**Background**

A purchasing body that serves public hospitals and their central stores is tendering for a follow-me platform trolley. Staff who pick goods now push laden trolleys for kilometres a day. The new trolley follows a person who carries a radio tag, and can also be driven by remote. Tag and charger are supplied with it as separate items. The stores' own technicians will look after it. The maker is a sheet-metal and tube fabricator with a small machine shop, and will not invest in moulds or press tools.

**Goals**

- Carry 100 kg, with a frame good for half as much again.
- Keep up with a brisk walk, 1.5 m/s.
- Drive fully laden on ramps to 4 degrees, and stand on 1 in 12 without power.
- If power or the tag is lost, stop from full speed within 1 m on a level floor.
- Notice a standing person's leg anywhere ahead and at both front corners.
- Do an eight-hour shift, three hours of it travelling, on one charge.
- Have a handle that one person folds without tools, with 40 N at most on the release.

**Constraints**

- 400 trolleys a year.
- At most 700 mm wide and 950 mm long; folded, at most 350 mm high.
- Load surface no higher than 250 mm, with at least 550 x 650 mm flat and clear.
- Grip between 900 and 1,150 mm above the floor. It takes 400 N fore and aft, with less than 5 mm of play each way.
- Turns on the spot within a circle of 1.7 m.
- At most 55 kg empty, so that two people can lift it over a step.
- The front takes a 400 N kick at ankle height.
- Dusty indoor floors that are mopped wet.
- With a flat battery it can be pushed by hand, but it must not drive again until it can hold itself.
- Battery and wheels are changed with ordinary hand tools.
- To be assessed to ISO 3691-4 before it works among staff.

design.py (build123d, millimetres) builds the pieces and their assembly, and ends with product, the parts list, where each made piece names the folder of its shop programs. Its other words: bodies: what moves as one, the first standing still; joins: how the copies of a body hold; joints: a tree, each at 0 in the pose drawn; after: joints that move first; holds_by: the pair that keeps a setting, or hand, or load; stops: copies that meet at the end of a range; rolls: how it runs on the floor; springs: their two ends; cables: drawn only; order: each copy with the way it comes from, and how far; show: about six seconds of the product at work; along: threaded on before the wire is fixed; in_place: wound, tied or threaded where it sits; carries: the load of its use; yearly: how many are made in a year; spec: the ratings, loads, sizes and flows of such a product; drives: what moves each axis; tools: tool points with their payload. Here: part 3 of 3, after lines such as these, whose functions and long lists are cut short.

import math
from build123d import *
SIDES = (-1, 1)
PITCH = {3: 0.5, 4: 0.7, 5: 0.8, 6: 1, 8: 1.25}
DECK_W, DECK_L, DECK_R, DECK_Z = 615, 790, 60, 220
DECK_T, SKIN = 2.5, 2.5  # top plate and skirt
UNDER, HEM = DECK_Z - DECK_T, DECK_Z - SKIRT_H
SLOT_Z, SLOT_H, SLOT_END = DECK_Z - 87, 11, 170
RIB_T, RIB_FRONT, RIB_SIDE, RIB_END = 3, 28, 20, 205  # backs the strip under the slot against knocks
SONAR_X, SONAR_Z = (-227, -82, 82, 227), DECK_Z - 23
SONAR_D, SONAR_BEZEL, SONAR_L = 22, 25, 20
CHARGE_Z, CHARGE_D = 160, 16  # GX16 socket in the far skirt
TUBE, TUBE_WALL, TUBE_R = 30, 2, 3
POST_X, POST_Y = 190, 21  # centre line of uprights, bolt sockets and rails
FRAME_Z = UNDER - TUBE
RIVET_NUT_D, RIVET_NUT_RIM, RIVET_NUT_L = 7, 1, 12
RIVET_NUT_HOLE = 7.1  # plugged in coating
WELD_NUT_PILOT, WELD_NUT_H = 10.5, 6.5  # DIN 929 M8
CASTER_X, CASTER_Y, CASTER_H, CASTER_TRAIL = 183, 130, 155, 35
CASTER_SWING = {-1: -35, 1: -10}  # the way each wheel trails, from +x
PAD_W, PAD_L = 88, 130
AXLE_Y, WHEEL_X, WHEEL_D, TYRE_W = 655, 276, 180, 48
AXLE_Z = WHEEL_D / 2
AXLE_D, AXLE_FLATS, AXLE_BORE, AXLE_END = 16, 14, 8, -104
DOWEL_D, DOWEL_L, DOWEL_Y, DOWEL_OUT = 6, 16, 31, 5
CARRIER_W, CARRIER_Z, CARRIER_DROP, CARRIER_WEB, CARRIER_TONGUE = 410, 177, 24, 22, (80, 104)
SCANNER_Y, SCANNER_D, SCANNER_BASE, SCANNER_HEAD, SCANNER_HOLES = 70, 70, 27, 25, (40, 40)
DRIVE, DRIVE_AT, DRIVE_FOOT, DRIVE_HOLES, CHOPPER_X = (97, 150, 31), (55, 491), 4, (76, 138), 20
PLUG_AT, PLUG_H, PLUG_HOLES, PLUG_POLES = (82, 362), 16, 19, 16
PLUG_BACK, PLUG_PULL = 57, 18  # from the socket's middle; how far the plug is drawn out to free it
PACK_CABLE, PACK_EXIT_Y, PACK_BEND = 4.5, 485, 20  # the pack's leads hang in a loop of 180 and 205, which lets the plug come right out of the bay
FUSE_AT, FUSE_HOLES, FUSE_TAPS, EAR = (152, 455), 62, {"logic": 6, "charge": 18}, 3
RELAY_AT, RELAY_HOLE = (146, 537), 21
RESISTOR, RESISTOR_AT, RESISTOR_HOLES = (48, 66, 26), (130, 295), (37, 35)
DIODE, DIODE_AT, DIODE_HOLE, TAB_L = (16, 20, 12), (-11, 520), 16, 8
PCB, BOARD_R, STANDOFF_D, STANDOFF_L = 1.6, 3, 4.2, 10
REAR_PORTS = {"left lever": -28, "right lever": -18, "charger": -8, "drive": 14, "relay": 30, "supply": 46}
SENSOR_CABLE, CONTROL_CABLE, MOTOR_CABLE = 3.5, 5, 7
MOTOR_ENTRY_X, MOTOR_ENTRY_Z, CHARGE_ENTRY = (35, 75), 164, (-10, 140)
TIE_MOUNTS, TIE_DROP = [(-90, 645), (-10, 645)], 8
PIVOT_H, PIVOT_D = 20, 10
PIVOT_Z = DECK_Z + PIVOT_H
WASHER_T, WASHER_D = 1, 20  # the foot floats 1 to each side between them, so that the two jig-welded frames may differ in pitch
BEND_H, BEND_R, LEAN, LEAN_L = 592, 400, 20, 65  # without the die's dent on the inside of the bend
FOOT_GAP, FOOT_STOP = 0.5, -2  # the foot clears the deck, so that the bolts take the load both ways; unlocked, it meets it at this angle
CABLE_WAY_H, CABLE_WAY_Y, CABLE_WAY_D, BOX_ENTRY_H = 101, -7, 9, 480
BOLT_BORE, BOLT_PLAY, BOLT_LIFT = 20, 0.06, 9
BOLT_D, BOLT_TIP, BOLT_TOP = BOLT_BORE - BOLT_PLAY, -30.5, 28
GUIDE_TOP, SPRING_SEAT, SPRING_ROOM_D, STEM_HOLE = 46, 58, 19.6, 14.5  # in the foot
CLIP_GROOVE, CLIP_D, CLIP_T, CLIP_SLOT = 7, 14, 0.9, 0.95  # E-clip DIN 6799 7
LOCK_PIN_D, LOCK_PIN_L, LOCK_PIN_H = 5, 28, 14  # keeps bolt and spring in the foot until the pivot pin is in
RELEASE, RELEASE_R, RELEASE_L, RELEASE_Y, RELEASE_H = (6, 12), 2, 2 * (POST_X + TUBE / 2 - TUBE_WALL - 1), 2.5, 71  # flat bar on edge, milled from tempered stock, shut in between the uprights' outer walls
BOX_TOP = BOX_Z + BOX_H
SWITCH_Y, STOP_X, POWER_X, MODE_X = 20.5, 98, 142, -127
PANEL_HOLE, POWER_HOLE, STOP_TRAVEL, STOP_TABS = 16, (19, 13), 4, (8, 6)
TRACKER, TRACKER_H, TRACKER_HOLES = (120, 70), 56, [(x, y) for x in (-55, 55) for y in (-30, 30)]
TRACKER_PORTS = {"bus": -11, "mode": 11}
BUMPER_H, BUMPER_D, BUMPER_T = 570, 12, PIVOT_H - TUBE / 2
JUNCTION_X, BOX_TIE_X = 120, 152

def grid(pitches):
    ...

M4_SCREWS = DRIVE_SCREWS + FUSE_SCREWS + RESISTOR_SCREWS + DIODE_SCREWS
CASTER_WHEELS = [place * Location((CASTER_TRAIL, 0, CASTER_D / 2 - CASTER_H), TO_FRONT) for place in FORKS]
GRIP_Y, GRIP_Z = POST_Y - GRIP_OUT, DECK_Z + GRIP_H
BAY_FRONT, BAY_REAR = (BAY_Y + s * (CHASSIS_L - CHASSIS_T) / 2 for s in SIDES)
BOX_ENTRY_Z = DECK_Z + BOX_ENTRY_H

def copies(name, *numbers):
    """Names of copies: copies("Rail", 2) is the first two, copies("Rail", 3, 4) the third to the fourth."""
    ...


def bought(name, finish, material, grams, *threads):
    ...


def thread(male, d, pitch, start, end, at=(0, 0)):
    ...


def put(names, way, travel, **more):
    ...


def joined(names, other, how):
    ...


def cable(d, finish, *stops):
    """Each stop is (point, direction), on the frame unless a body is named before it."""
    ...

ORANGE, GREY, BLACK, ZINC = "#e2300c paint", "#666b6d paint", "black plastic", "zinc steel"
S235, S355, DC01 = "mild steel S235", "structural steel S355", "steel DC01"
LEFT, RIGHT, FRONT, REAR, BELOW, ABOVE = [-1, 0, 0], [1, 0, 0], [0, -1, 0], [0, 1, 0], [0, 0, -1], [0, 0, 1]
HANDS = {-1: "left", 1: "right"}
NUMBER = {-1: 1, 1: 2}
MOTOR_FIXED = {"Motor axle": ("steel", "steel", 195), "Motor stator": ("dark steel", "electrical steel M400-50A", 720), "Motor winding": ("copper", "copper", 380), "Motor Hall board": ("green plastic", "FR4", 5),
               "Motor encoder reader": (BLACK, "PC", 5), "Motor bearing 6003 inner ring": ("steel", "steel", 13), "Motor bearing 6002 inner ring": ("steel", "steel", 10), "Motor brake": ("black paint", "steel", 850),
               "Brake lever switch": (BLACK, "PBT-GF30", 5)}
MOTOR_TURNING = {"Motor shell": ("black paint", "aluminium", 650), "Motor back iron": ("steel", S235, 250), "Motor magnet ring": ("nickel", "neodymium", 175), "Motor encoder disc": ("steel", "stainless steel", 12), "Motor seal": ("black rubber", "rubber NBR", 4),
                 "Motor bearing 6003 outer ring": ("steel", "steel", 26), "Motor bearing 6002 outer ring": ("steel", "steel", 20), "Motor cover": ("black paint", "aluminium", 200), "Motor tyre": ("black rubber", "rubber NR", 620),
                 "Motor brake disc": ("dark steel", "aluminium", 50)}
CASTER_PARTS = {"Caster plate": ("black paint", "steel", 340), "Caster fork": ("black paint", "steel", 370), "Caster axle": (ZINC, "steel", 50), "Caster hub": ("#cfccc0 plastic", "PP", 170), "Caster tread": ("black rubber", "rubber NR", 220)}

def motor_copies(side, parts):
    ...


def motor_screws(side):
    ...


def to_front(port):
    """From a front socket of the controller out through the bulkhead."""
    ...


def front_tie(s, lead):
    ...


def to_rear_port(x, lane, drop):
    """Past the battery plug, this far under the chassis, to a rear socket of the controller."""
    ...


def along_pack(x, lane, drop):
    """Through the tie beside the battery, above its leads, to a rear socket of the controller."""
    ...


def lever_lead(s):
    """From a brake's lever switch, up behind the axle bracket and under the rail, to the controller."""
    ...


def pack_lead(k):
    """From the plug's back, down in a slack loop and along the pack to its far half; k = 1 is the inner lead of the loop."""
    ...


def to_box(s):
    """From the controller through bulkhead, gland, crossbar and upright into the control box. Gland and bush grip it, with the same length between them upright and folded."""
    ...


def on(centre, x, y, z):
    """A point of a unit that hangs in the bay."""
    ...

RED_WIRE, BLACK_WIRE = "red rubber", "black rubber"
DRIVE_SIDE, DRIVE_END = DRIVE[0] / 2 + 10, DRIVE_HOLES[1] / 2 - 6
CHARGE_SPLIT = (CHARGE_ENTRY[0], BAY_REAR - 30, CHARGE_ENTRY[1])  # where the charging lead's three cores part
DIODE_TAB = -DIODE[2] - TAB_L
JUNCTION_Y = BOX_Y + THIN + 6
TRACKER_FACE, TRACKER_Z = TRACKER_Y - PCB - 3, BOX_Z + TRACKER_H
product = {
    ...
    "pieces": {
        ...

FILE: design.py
        **{name: bought("self-adhesive cable tie mount 20 x 20 with tie", BLACK, "PA6", 1.5) for name in ("Cable tie mount", "Box tie mount")},
        "Bumper": {"bought": f"FOOT {BUMPER_D}x{BUMPER_T:g}"},
        "Weld nut": bought("hexagon weld nut DIN 929 M8", ORANGE, S235, 6, thread(False, 8, PITCH[8], -0.9, WELD_NUT_H)),
        "Rivet nut": bought(f"knurled blind rivet nut M5 for a {RIVET_NUT_HOLE} hole", ZINC, "steel", 2, thread(False, 5, PITCH[5], 4, RIVET_NUT_L)),
        "Pivot washer": bought(f"self-adhesive nylon washer {PIVOT_D + 1} x {WASHER_D} x {WASHER_T}", BLACK, "PA6", 0.3),
        "Lock pin": bought(f"coiled spring pin ISO 8750 {LOCK_PIN_D} x {LOCK_PIN_L}", "blackened steel", "spring steel", 2.5),
        "Pivot clip": {"bought": f"DIN6799 {CLIP_GROOVE}"},
        "Seat dowel": {"bought": f"ISO2338 {DOWEL_D}x{DOWEL_L}"},
        # Every screw goes in with medium-strength threadlocker; the joins leave that out
        "Carrier screw": {"bought": "ISO7380 M6x10", "finish": "blackened steel"},
        **{name: {"bought": size} for size, names in {
            "ISO4762 M8x16": ["Caster screw"], "ISO4762 M8x65": ["Clamp screw"], "ISO7380 M5x12": ["Chassis screw", "Belly screw"], "ISO7380 M5x8": ["Tray screw", "Relay screw"],
            "ISO7380 M4x10": ["Drive screw"], "ISO7380 M4x8": ["Fuse screw", "Resistor screw", "Diode screw"], "ISO7380 M4x6": ["Box screw"], "ISO7380 M3x20": ["Socket screw"], "ISO7380 M3x6": ["Scanner screw", "Controller screw", "Tracker screw"],
            "CLINCH M6": ["Carrier nut"], "CLINCH M5": ["Chassis nut M5"], "CLINCH M4": ["Chassis nut M4", "Box nut"], "CLINCH M3": ["Chassis nut M3"],
            f"STANDOFF M3x{STANDOFF_L}": ["Controller standoff", "Tracker standoff"]}.items() for name in names},
    },
    "bodies": {
        "frame": [],
        **{f"{HANDS[s]} wheel": motor_copies(s, MOTOR_TURNING) + motor_screws(s) for s in SIDES},
        **{f"{HANDS[s]} fork": motor_copies(s, ["Caster fork", "Caster axle"]) for s in SIDES},
        **{f"{HANDS[s]} caster wheel": motor_copies(s, ["Caster hub", "Caster tread"]) for s in SIDES},
        "scanner head": ["Scanner head-1"],
        "handle": ["Left upright-1", "Right upright-1", "Grip-1", *copies("Grip cap", 2), "Crossbar-1", *copies("Handle grommet", 2), *copies("Cable bush", 2), "Control box-1", *copies("Box nut", 6), "Window-1", "Stop switch-1", "Panel nut-2",
                   "Power switch-1", "Power rocker-1", "Mode switch-1", "Switch plug-1", *copies("Box tie mount", 2), "Box cover-1", *copies("Box screw", 6), *copies("Tracker standoff", 4), "Tracking board-1", *copies("Tracker screw", 4), *copies("Bumper", 2),
                   *copies("Handle foot", 2), *copies("Pivot washer", 4), *copies("Port edging", 2), "Hole plug-1", *copies("Lock spring", 2)],
        "lock": ["Release bar-1", *copies("Lock bolt", 2), *copies("Lock pin", 2)],  # the bar is loose in each bolt's eye, so that each wedge seats by itself; they move as one
        "stop button": ["Stop button-1"],
    },
    "joins": [
        # MIG stitch welds under the deck; its outer seams are run through and ground flush
        *joined(["Front skirt-1", "Rear skirt-1", *copies("Rail", 2), *copies("Crossmember", 3), *copies("Bolt socket", 2)], "Deck top-1", "weld"),
        *joined(["Rear skirt-1", "Skirt rib-1"], "Front skirt-1", "weld"), *joined(copies("Rail", 2), "Rear skirt-1", "weld"),
        *[join for k in (1, 2) for join in joined([*copies("Crossmember", 3), f"Bolt socket-{k}", f"Caster pad-{k}", f"Axle bracket-{k}"], f"Rail-{k}", "weld")],
        *[join for k in (1, 2) for join in joined([f"Pivot lug-{k}", f"Keyed lug-{k}"], f"Bolt socket-{k}", "weld")],
        *joined(copies("Caster pad", 2) + copies("Axle bracket", 2), "Deck top-1", "weld"),
        # projection welds
        *[join for k, plate in enumerate(copies("Caster pad", 2) + copies("Axle bracket", 2)) for join in joined(copies("Weld nut", 4 * k + 1, 4 * k + 4), plate, "weld")],
        *[[f"Rivet nut-{k + 1}", f"Crossmember-{k // 2 + 1}", "crimp"] for k in range(6)], *[[f"Rivet nut-{k + 7}", f"Rail-{k // 3 + 1}", "crimp"] for k in range(6)],
        # TIG welds on the handle
        *[join for upright in ("Left upright-1", "Right upright-1") for join in joined(["Grip-1", "Crossbar-1", "Control box-1"], upright, "weld")], *joined(copies("Grip cap", 2), "Grip-1", "weld"),
        ["Handle foot-1", "Left upright-1", "weld"], ["Handle foot-2", "Right upright-1", "weld"],
        *[[f"Seat dowel-{k + 1}", f"Axle seat-{k // 2 + 1}", "press"] for k in range(4)],
        *[[f"Pivot clip-{k}", f"Pivot pin-{k}", "snap"] for k in (1, 2)], *[[f"Pivot washer-{k + 1}", f"Handle foot-{k // 2 + 1}", "glue"] for k in range(4)],
        # the lock pins are spring pins, drawn at their hole's size; free, they are 0.5 larger and still clear their track
        *[[f"Lock pin-{k}", f"Lock bolt-{k}", "press"] for k in (1, 2)],
        *joined(copies("Carrier nut", 2), "Scanner carrier-1", "press"), *joined(copies("Box nut", 6), "Control box-1", "press"), *joined(copies("Tracker standoff", 4), "Box cover-1", "press"),
        *joined(copies("Chassis nut M5", 5) + copies("Chassis nut M4", len(M4_SCREWS)) + copies("Chassis nut M3", 2) + copies("Controller standoff", 6), "Chassis-1", "press"),
        *joined(copies("Ultrasonic sensor", 4), "Front skirt-1", "snap"), *joined(["Power switch-1", "Mode switch-1"], "Control box-1", "snap"),
        *joined(copies("Sensor grommet", 7) + copies("Grommet", 3) + copies("Drive grommet", 2), "Chassis-1", "snap"), *joined(copies("Port edging", 2), "Crossbar-1", "snap"),
        *joined(["Handle grommet-1", "Cable bush-1"], "Left upright-1", "snap"), ["Hole plug-1", "Left upright-1", "press"], *joined(["Handle grommet-2", "Cable bush-2"], "Right upright-1", "snap"),
        *joined(["Window-1", "Switch plug-1", *copies("Box tie mount", 2)], "Control box-1", "glue"), ["Bumper-1", "Left upright-1", "glue"], ["Bumper-2", "Right upright-1", "glue"], *joined(copies("Cable tie mount", 6), "Deck top-1", "glue"),
        ["Cable tie mount-7", "Rail-1", "glue"], ["Cable tie mount-8", "Rail-2", "glue"], ["Cable tie mount-9", "Chassis-1", "glue"],
        ["Battery pad-1", "Chassis-1", "glue"], ["Battery pad-2", "Battery tray-1", "glue"], ["Edge seal-1", "Chassis-1", "glue"],
        ["Battery plug-1", "Power socket-1", "snap"],
    ],
    "joints": [
        *[{"name": f"{HANDS[s]} wheel", "type": "hinge", "on": "frame", "moves": f"{HANDS[s]} wheel", "at": [s * WHEEL_X, AXLE_Y, AXLE_Z], "axis": RIGHT} for s in SIDES],
        *[{"name": f"{HANDS[s]} swivel", "type": "hinge", "on": "frame", "moves": f"{HANDS[s]} fork", "at": [s * CASTER_X, CASTER_Y, CASTER_H - 11], "axis": ABOVE} for s in SIDES],
        *[{"name": f"{HANDS[s]} caster wheel", "type": "hinge", "on": f"{HANDS[s]} fork", "moves": f"{HANDS[s]} caster wheel", "at": list(place.position), "axis": list(place.z_axis.direction)} for s, place in zip(SIDES, CASTER_WHEELS)],
        {"name": "scan", "type": "hinge", "on": "frame", "moves": "scanner head", "at": [0, SCANNER_Y, CARRIER_Z - SCANNER_BASE], "axis": ABOVE},
        {"name": "fold", "type": "hinge", "on": "frame", "moves": "handle", "at": [0, POST_Y, PIVOT_Z], "axis": LEFT, "range": [FOOT_STOP, 90], "after": {"release": BOLT_LIFT}, "holds_by": ["Lock bolt-1", "Bolt socket-1"]},
        {"name": "release", "type": "slide", "on": "handle", "moves": "lock", "at": [0, POST_Y, PIVOT_Z], "axis": ABOVE, "range": [0, BOLT_LIFT]},
        {"name": "stop", "type": "slide", "on": "handle", "moves": "stop button", "at": [STOP_X, SWITCH_Y, BOX_TOP + 16], "axis": BELOW, "range": [0, STOP_TRAVEL], "holds_by": ["Stop button-1", "Stop switch-1"]},
    ],
    "stops": [
        {"joint": "fold", "at": FOOT_STOP, "between": ["Handle foot-2", "Deck top-1"]}, {"joint": "fold", "at": 90, "between": ["Bumper-1", "Deck top-1"]},
        *[{"joint": "release", "at": at, "between": motor_copies(s, ["Lock bolt", other])} for s in SIDES for at, other in ((0, "Bolt socket"), (BOLT_LIFT, "Pivot pin"))],
    ],
    "springs": [{"copy": f"Lock spring-{NUMBER[s]}", "from": ["lock", [s * POST_X, POST_Y, PIVOT_Z + BOLT_TOP]], "to": ["handle", [s * POST_X, POST_Y, PIVOT_Z + SPRING_SEAT]]} for s in SIDES],
    "drives": [
        *[{"joint": f"{HANDS[s]} wheel", "by": motor_copies(s, ["Motor stator", "Motor magnet ring"]), "rated": 6.5, "peak": 10, "speed": 1200, "brake": True} for s in SIDES],
        {"joint": "scan", "by": ["Scanner base-1", "Scanner head-1"], "rated": 0.005, "peak": 0.01, "speed": 3600, "brake": False},
    ],
    "tools": [{"on": "Deck top-1", "at": [0, DECK_L / 2, DECK_Z], "payload_kg": 100}],
    "carries": [{"on": ["Deck top-1"], "newtons": 1000}],
    "rolls": {"along": FRONT, "wheels": [[f"{HANDS[s]} wheel", f"Motor tyre-{NUMBER[s]}"] for s in SIDES]},
    # Rails
    #   24 V battery, 17 A rated and 25 A peak: pack (30 A), 50 A plug, 30 A fuse, 40 A relay, servo drive, and back, all in 4 mm2.
    #   24 V logic, 0.4 A, and 2.8 A as the precharge starts: 3 A fuse, 0.5 mm2 to controller J1, its own 2 A fuse, out to the power switch and back (J4).
    #   5 V, 1 A: 60 V step-down converter on the controller. 3.3 V, 0.3 A: a regulator on each board.
    #   Charging, 29.4 V 4 A: socket in the far skirt, 0.75 mm2, diode, 5 A fuse, and the 50 A plug to the pack's protection board. The diode keeps the socket dead.
    #     The charger's plug ties the socket's third pin to minus: controller J11, which then holds the relay open.
    # Loads and inputs
    #   Each hub motor, 0.83 N m/A, 8 A rated and 12 A peak, with its Hall sensors and encoder: its channel of the servo drive, by one 7 mm cable through the axle. It is rated for floors and ramps to 4 degrees.
    #   Each wheel's brake, 24 V 0.5 A to release: its brake output of the drive, by the same cable. Without current the two stop 150 kg from 1.5 m/s in 0.7 m, and hold it on 1:12 with 5.5 of their 10 N m.
    #     The lever on each brake, under the far skirt, frees the wheel for pushing; the idle drive leaves the windings open.
    #   Each brake's lever switch, closed only while its lever is home: controller J12 and J13, by a two-core lead. Both lie in series with the stop button in the drive's enable loop,
    #     so with a lever latched or a lead broken the trolley can't drive; the controller reads the loop, leaves the relay open and sounds the buzzer.
    #   Brake resistor, 230 W for the second that a stop takes: the drive's chopper, from 30.5 V, when a full pack takes no charge.
    #   Servo drive's commands and enable: controller J3.
    #   Relay coil, 24 V 70 mA: controller J2, switched to minus by Q1. J2's third wire precharges the drive and reads its voltage.
    #   Precharge, 2.4 A falling in 26 ms: Q3 switches 12 ohm in for the 0.2 s of a one-shot, which the processor starts and can cut short. With the drive's 3 W idle load on a 21 V pack
    #     2.3 V are left, and the relay closes on less than 3 V. A link that is live beforehand is a welded contact; one that stays low is a short, which costs the resistor 14 J, and isn't tried again.
    #   Stop button: one contact feeds the coil and the precharge from 24 V, the other ties the drive's enable loop to minus; either alone takes the torque away and drops the brakes.
    #     The controller reads both, and a short between the two blows its fuse. With the power switch: controller J4, by the right handle cable (five cores) and the plug in the box.
    #   Tracking board, 5 V 0.3 A and CAN: controller J5, by the left handle cable. Its one two-antenna receiver gives the tag's range and bearing. Mode switch: tracking board J2.
    #   Scanner, 5 V 0.4 A and serial: controller J6. Ultrasonic sensors, 5 V 20 mA, trigger and echo: controller J7 to J10.
    "cables": [
        cable(PACK_CABLE, RED_WIRE, *pack_lead(-1)), cable(PACK_CABLE, BLACK_WIRE, *pack_lead(1)),
        cable(PACK_CABLE, RED_WIRE, (on(PLUG_AT, 24, -PLUG_POLES / 2, -8), RIGHT), (on(FUSE_AT, 0, -50, -15), REAR), (on(FUSE_AT, 0, -25, -15), REAR)),
        cable(PACK_CABLE, RED_WIRE, (on(FUSE_AT, 0, 25, -15), REAR), (on(RELAY_AT, 8, -23.5, -15), REAR)),
        cable(PACK_CABLE, RED_WIRE, (on(RELAY_AT, -8, -23.5, -15), FRONT), (on(DRIVE_AT, DRIVE_SIDE, 0, -15), LEFT)),
        cable(PACK_CABLE, BLACK_WIRE, (on(PLUG_AT, 24, PLUG_POLES / 2, -8), RIGHT), (on(DRIVE_AT, DRIVE_SIDE + 18, -95, -15), REAR), (on(DRIVE_AT, DRIVE_SIDE + 18, -58, -15), REAR), (on(DRIVE_AT, DRIVE_SIDE, -40, -15), LEFT)),
        cable(2, RED_WIRE, (on(FUSE_AT, -18, FUSE_TAPS["logic"], -10), LEFT), (on(FUSE_AT, -27, FUSE_TAPS["logic"], -22), BELOW), (on(FUSE_AT, -27, -20, -46), FRONT), *to_rear_port(REAR_PORTS["supply"] + 2, 12, 46)),
        cable(2, BLACK_WIRE, (on(DRIVE_AT, DRIVE_SIDE - 5, -40, -22), BELOW), (on(DRIVE_AT, DRIVE_SIDE - 8, -62, -41), FRONT), *to_rear_port(REAR_PORTS["supply"] - 2, 6, 41)),
        *[cable(1.6, wire, (on(RELAY_AT, x, -23.5, z), FRONT), (on(RELAY_AT, x + k * 3, -36 + k * 6, -38), BELOW), (on(RELAY_AT, x + k * 3 - 4, -62, -55), FRONT), *to_rear_port(REAR_PORTS["relay"] + pin, pin, 55))
          for k, x, z, pin, wire in ((-1, 0, -7, 0, RED_WIRE), (1, 0, -23, 2.5, BLACK_WIRE), (0, -8, -17, -2.5, "yellow rubber"))],

        cable(2.5, "white rubber", (on(DRIVE_AT, CHOPPER_X + 3, -DRIVE_END - 8, -15), FRONT), (on(RESISTOR_AT, -14, RESISTOR[1] / 2 + 45, -30), FRONT), (on(RESISTOR_AT, 0, RESISTOR[1] / 2 + TAB_L, -RESISTOR[2] / 2), FRONT)),
        cable(2.5, "white rubber", (on(DRIVE_AT, CHOPPER_X - 3, -DRIVE_END - 8, -15), FRONT), (on(RESISTOR_AT, -34, RESISTOR[1] / 2 + 50, -32), FRONT), (on(RESISTOR_AT, -34, -RESISTOR[1] / 2 - TAB_L, -RESISTOR[2] / 2), FRONT),
              (on(RESISTOR_AT, 0, -RESISTOR[1] / 2 - TAB_L, -RESISTOR[2] / 2), REAR)),
        cable(3.5, "grey rubber", (on(DRIVE_AT, 0, -DRIVE_END - 8, -15), FRONT), (on(PLUG_AT, -12, PLUG_POLES, -30), FRONT), *to_rear_port(REAR_PORTS["drive"], -10, 34)),
        cable(CONTROL_CABLE, BLACK_WIRE, (CHARGE_SPLIT, REAR), ((CHARGE_ENTRY[0], BAY_REAR - 4, CHARGE_ENTRY[1]), REAR), ((CHARGE_ENTRY[0], BAY_REAR + 4, CHARGE_ENTRY[1]), REAR), ((0, DECK_L - 16, CHARGE_Z), REAR)),
        cable(2, RED_WIRE, (CHARGE_SPLIT, FRONT), (on(DIODE_AT, 0, DIODE[1] / 4, DIODE_TAB), ABOVE)),
        cable(2, RED_WIRE, (on(DIODE_AT, 0, -DIODE[1] / 4, DIODE_TAB), BELOW), (on(DIODE_AT, 22, -10, -42), RIGHT), (on(FUSE_AT, -47, FUSE_TAPS["charge"], -42), RIGHT), (on(FUSE_AT, -27, FUSE_TAPS["charge"], -22), ABOVE), (on(FUSE_AT, -18, FUSE_TAPS["charge"], -10), RIGHT)),
        cable(2, BLACK_WIRE, (CHARGE_SPLIT, FRONT), (on(DRIVE_AT, DRIVE_SIDE - 5, -10, -48), FRONT), (on(DRIVE_AT, DRIVE_SIDE - 5, -35, -22), ABOVE)),
        cable(1.6, "blue rubber", (CHARGE_SPLIT, FRONT), *along_pack(REAR_PORTS["charger"], 0, TIE_DROP + 2.5)),
        *[cable(SENSOR_CABLE, BLACK_WIRE, *lever_lead(s)) for s in SIDES],
        cable(MOTOR_CABLE, BLACK_WIRE, ((MOTOR_ENTRY_X[0], DRIVE_AT[1] + DRIVE_END + 12, MOTOR_ENTRY_Z), REAR), ((MOTOR_ENTRY_X[0], BAY_REAR + 4, MOTOR_ENTRY_Z), REAR), *[((x, y, UNDER - TIE_DROP), LEFT) for x, y in TIE_MOUNTS[::-1]],
              ((-WHEEL_X - AXLE_END + 5, AXLE_Y, AXLE_Z), LEFT), ((-WHEEL_X + 5, AXLE_Y, AXLE_Z), LEFT)),
        cable(MOTOR_CABLE, BLACK_WIRE, ((MOTOR_ENTRY_X[1], DRIVE_AT[1] + DRIVE_END + 12, MOTOR_ENTRY_Z), REAR), ((MOTOR_ENTRY_X[1], BAY_REAR + 4, MOTOR_ENTRY_Z), REAR), ((WHEEL_X + AXLE_END - 5, AXLE_Y, AXLE_Z), RIGHT), ((WHEEL_X - 5, AXLE_Y, AXLE_Z), RIGHT)),
        cable(SENSOR_CABLE, BLACK_WIRE, *to_front(3), ((0, SCANNER_Y + SCANNER_D / 2 + 4, CARRIER_Z - 12), FRONT)),
        *[cable(SENSOR_CABLE, BLACK_WIRE, *to_front(3 + s), front_tie(s, "sonar"), ((s * SONAR_X[2], SONAR_L + 50, SONAR_Z), FRONT), ((s * SONAR_X[2], SONAR_L, SONAR_Z), FRONT)) for s in SIDES],
        *[cable(SENSOR_CABLE, BLACK_WIRE, *to_front(3 + 3 * s), ((s * (CASTER_X - PAD_W / 2), CASTER_Y + 10, FRAME_Z - 10), [s, 0, 0]), ((s * (POST_X + TUBE / 2), CASTER_Y, FRAME_Z - 10), [s, 0, 0]), ((s * (CASTER_X + PAD_W / 2 + 6), CASTER_Y - PAD_L / 2 + 15, SONAR_Z - 7), FRONT),
                ((s * SONAR_X[3], SONAR_L, SONAR_Z), FRONT)) for s in SIDES],
        cable(CONTROL_CABLE, BLACK_WIRE, *to_box(-1), ((-TRACKER[0] / 2 + 6, TRACKER_FACE, TRACKER_Z + TRACKER_PORTS["bus"]), RIGHT)),
        cable(CONTROL_CABLE, BLACK_WIRE, *to_box(1), ((JUNCTION_X + 13, JUNCTION_Y, BOX_ENTRY_Z), LEFT)),
        *[cable(1.6, wire, "handle", ((JUNCTION_X + at, JUNCTION_Y, BOX_ENTRY_Z + 8), ABOVE), ((STOP_X + x, SWITCH_Y + y, BOX_TOP - 35), ABOVE))
          for (x, y), at, wire in zip(grid(STOP_TABS), (-10, -5, 0, 5), ("blue rubber", "yellow rubber", BLACK_WIRE, RED_WIRE))],
        *[cable(1.6, RED_WIRE, "handle", ((JUNCTION_X + at, JUNCTION_Y, BOX_ENTRY_Z + 8), ABOVE), ((POWER_X + x, SWITCH_Y, BOX_TOP - 21), ABOVE)) for at, x in ((5, -4), (10, 4))],
        *[cable(1.6, wire, "handle", ((MODE_X + 5 * k, SWITCH_Y, BOX_TOP - 22), BELOW), ((-TRACKER[0] / 2 + 6, TRACKER_FACE, TRACKER_Z + TRACKER_PORTS["mode"] + 2.5 * k), RIGHT)) for k, wire in ((-1, "yellow rubber"), (0, BLACK_WIRE), (1, "blue rubber"))],
    ],
    "order": [
        # The deck is built upside down on the bench. It is coated, with their holes plugged, before the rivet nuts go in, and the handle before its grommets;
        # each lead is laid with its unit, and the handle's two cables are drawn in through the crossbar's ports before they get their plugs. The steps leave that out
        {"put": ["Deck top-1"]},
        put(copies("Bolt socket", 2), BELOW, 60), put(copies("Pivot lug", 2) + copies("Keyed lug", 2), BELOW, 100), put(copies("Rail", 2), BELOW, 60), put(copies("Crossmember", 3), BELOW, 60),
        *[step for k, plate in enumerate(copies("Caster pad", 2) + copies("Axle bracket", 2)) for step in (
            {"group": f"{plate} with nuts", "steps": [{"put": [plate]}, put(copies("Weld nut", 4 * k + 1, 4 * k + 4), ABOVE, 120)]}, put(f"@{plate} with nuts", BELOW, 120))],
        put("Rear skirt-1", BELOW, 140), put("Front skirt-1", BELOW, 140), put("Skirt rib-1", BELOW, 40), put(copies("Rivet nut", 12), BELOW, 30),
        put(copies("Ultrasonic sensor", 4), FRONT, 40), put(["Cable gland-1", "Small cable gland-1"], ABOVE, 30), {"put": ["Gland nut-1", "Small gland nut-1"], "path": [[0, 0, -12], [0, RIB_FRONT, 0], [0, 0, -120]]},
        put("Charge socket-1", REAR, 30), put("Panel nut-1", FRONT, 30), put(copies("Cable tie mount", 8), BELOW, 130),
        {"group": "scanner", "steps": [{"put": ["Scanner carrier-1"]}, put(copies("Carrier nut", 2), REAR, 30), put(["Scanner base-1", "Scanner head-1", "Scanner window-1"], BELOW, 60), put(copies("Scanner screw", 4), ABOVE, 20)]},
        {"put": ["@scanner"], "path": [[0, RIB_FRONT + 2, 0], [0, 0, -100]]}, put(copies("Carrier screw", 2), FRONT, 20),
        *[put(motor_copies(s, CASTER_PARTS), BELOW, 160) for s in SIDES], put([f"Caster screw-{k}" for k in (1, 2, 4, 5, 6, 8)], BELOW, 160),
        {"put": ["Caster screw-3", "Caster screw-7"], "path": [[0, 0, -18], [0, -40, 0], [0, 0, -140]]},
        *[step for s in SIDES for step in (
            {"group": f"{HANDS[s]} seat", "steps": [{"put": [f"Axle seat-{NUMBER[s]}"]}, put(copies("Seat dowel", 2 * NUMBER[s] - 1, 2 * NUMBER[s]), ABOVE, 30)]}, put(f"@{HANDS[s]} seat", BELOW, 40),
            put(motor_copies(s, {**MOTOR_FIXED, **MOTOR_TURNING}) + motor_screws(s), BELOW, 200))],
        put(copies("Axle cap", 2), BELOW, 30), put(copies("Clamp screw", 8), BELOW, 70),
        {"group": "bay", "steps": [
            {"put": ["Chassis-1"]}, put(copies("Chassis nut M5", 5) + copies("Chassis nut M4", len(M4_SCREWS)) + copies("Chassis nut M3", 2) + copies("Controller standoff", 6), ABOVE, 20),
            put(copies("Sensor grommet", 5) + copies("Grommet", 2), FRONT, 20), put([*copies("Sensor grommet", 6, 7), "Grommet-3", *copies("Drive grommet", 2)], REAR, 20),
            {"put": ["Edge seal-1"], "in_place": "wound"},  # pushed on bit by bit round the edge, its ends butted and bonded
            put(["Controller board-1", "Servo drive-1", "Fuse holder-1", "Power relay-1", "Brake resistor-1", "Charge diode-1", "Power socket-1", "Battery pad-1", "Cable tie mount-9"], BELOW, 100),
            put([*copies("Controller screw", 6), *copies("Drive screw", 4), *copies("Fuse screw", 2), "Relay screw-1", *copies("Resistor screw", 2), "Diode screw-1", *copies("Socket screw", 2)], BELOW, 100)]},
        put("@bay", BELOW, 120), put(copies("Chassis screw", 6), BELOW, 100), put("Battery-1", BELOW, 100),
        {"group": "tray", "steps": [{"put": ["Battery tray-1"]}, put("Battery pad-2", ABOVE, 100)]}, put("@tray", BELOW, 100), put(copies("Tray screw", 4), BELOW, 100),
        {"put": ["Battery plug-1"], "path": [[-PLUG_PULL, 0, 0], [0, 0, -100]]}, put("Belly cover-1", BELOW, 100), put(copies("Belly screw", 6), BELOW, 100),
        {"group": "handle", "steps": [
            {"group": "box", "steps": [{"put": ["Control box-1"]}, put(copies("Box nut", 6), FRONT, 15)]},
            *[{"group": f"{HANDS[s]} post", "steps": [{"put": [f"{HANDS[s].title()} upright-1"]}, put(f"Handle foot-{NUMBER[s]}", BELOW, 20)]} for s in SIDES],
            {"put": ["@left post"]}, put(["Crossbar-1"], RIGHT, 40), put("@box", RIGHT, 40), put("@right post", RIGHT, 40),
            put("Grip-1", [0, -math.sin(math.radians(LEAN)), math.cos(math.radians(LEAN))], 50), put("Grip cap-1", LEFT, 20), put("Grip cap-2", RIGHT, 20),
            put("Handle grommet-1", RIGHT, 20), put("Handle grommet-2", LEFT, 20),
            *[{"put": [f"Cable bush-{NUMBER[s]}"], "path": [[-s * 30, 0, 0], [0, -CABLE_WAY_Y, 0], [0, 0, -40]]} for s in SIDES], put(copies("Port edging", 2), BELOW, 20),
            {"put": ["Window-1"], "path": [[0, 5, 0], [0, 0, 18], [0, 60, 0]]}, put(["Switch plug-1", *copies("Box tie mount", 2)], REAR, 60),
            put(["Stop switch-1", "Stop button-1"], ABOVE, 50), put("Panel nut-2", BELOW, 45), put(["Power switch-1", "Power rocker-1"], ABOVE, 40), put("Mode switch-1", ABOVE, 40),
            {"group": "box cover", "steps": [{"put": ["Box cover-1"]}, put(copies("Tracker standoff", 4), REAR, 20), put("Tracking board-1", FRONT, 20), put(copies("Tracker screw", 4), FRONT, 20)]},
            put("@box cover", REAR, 40), put(copies("Box screw", 6) + copies("Bumper", 2), REAR, 20),
            put(copies("Lock spring", 2), BELOW, 90), put(copies("Lock bolt", 2), BELOW, 110), put("Lock pin-1", LEFT, 40), put("Lock pin-2", RIGHT, 40),
            put("Release bar-1", LEFT, RELEASE_L + 20), put("Hole plug-1", LEFT, 20), put(["Pivot washer-1", "Pivot washer-3"], LEFT, 20), put(["Pivot washer-2", "Pivot washer-4"], RIGHT, 20)]},
        put("@handle", ABOVE, 80),
        # the release bar is held up while each pin is slid in and turned until its flat enters the keyed lug
        *[put(f"Pivot pin-{NUMBER[s]}", [s, 0, 0], 55, aside={name: [0, 0, BOLT_LIFT] for name in ("Release bar-1", *copies("Lock bolt", 2), *copies("Lock pin", 2))}) for s in SIDES],
        put(copies("Pivot clip", 2), ABOVE, 30),
    ],
    "show": [
        {"move": {"left swivel": 90 - CASTER_SWING[-1], "right swivel": 90 - CASTER_SWING[1], "scan": 360, "roll": 120, "left caster wheel": 60, "right caster wheel": 60}, "seconds": 1},
        {"move": {"roll": 700, "scan": 1440, "left caster wheel": 590, "right caster wheel": 590}, "seconds": 2, "steady": True},
        {"move": {"stop": STOP_TRAVEL, "release": BOLT_LIFT}, "seconds": 0.5},
        {"move": {"fold": 90}, "seconds": 1.3},  # the pivot pins hold the bolts up
        {"move": {"fold": 0}, "seconds": 1.2},
        {"move": {"stop": 0, "release": 0}, "seconds": 0.4},
    ],
    "spec": {
        "size": [600, 820, 1050], "grams": 45000, "volts": 24, "watts": 300,
        "loads": [{"on": "Grip-1", "newtons": 400, "way": REAR, "at": [0, GRIP_Y, GRIP_Z]}, {"on": "Grip-1", "newtons": 400, "way": FRONT, "at": [0, GRIP_Y, GRIP_Z]},
                  {"on": "Skirt rib-1", "newtons": 400, "way": REAR, "at": [0, SKIN, SLOT_Z - SLOT_H / 2 - RIB_T / 2]}],
    },
}
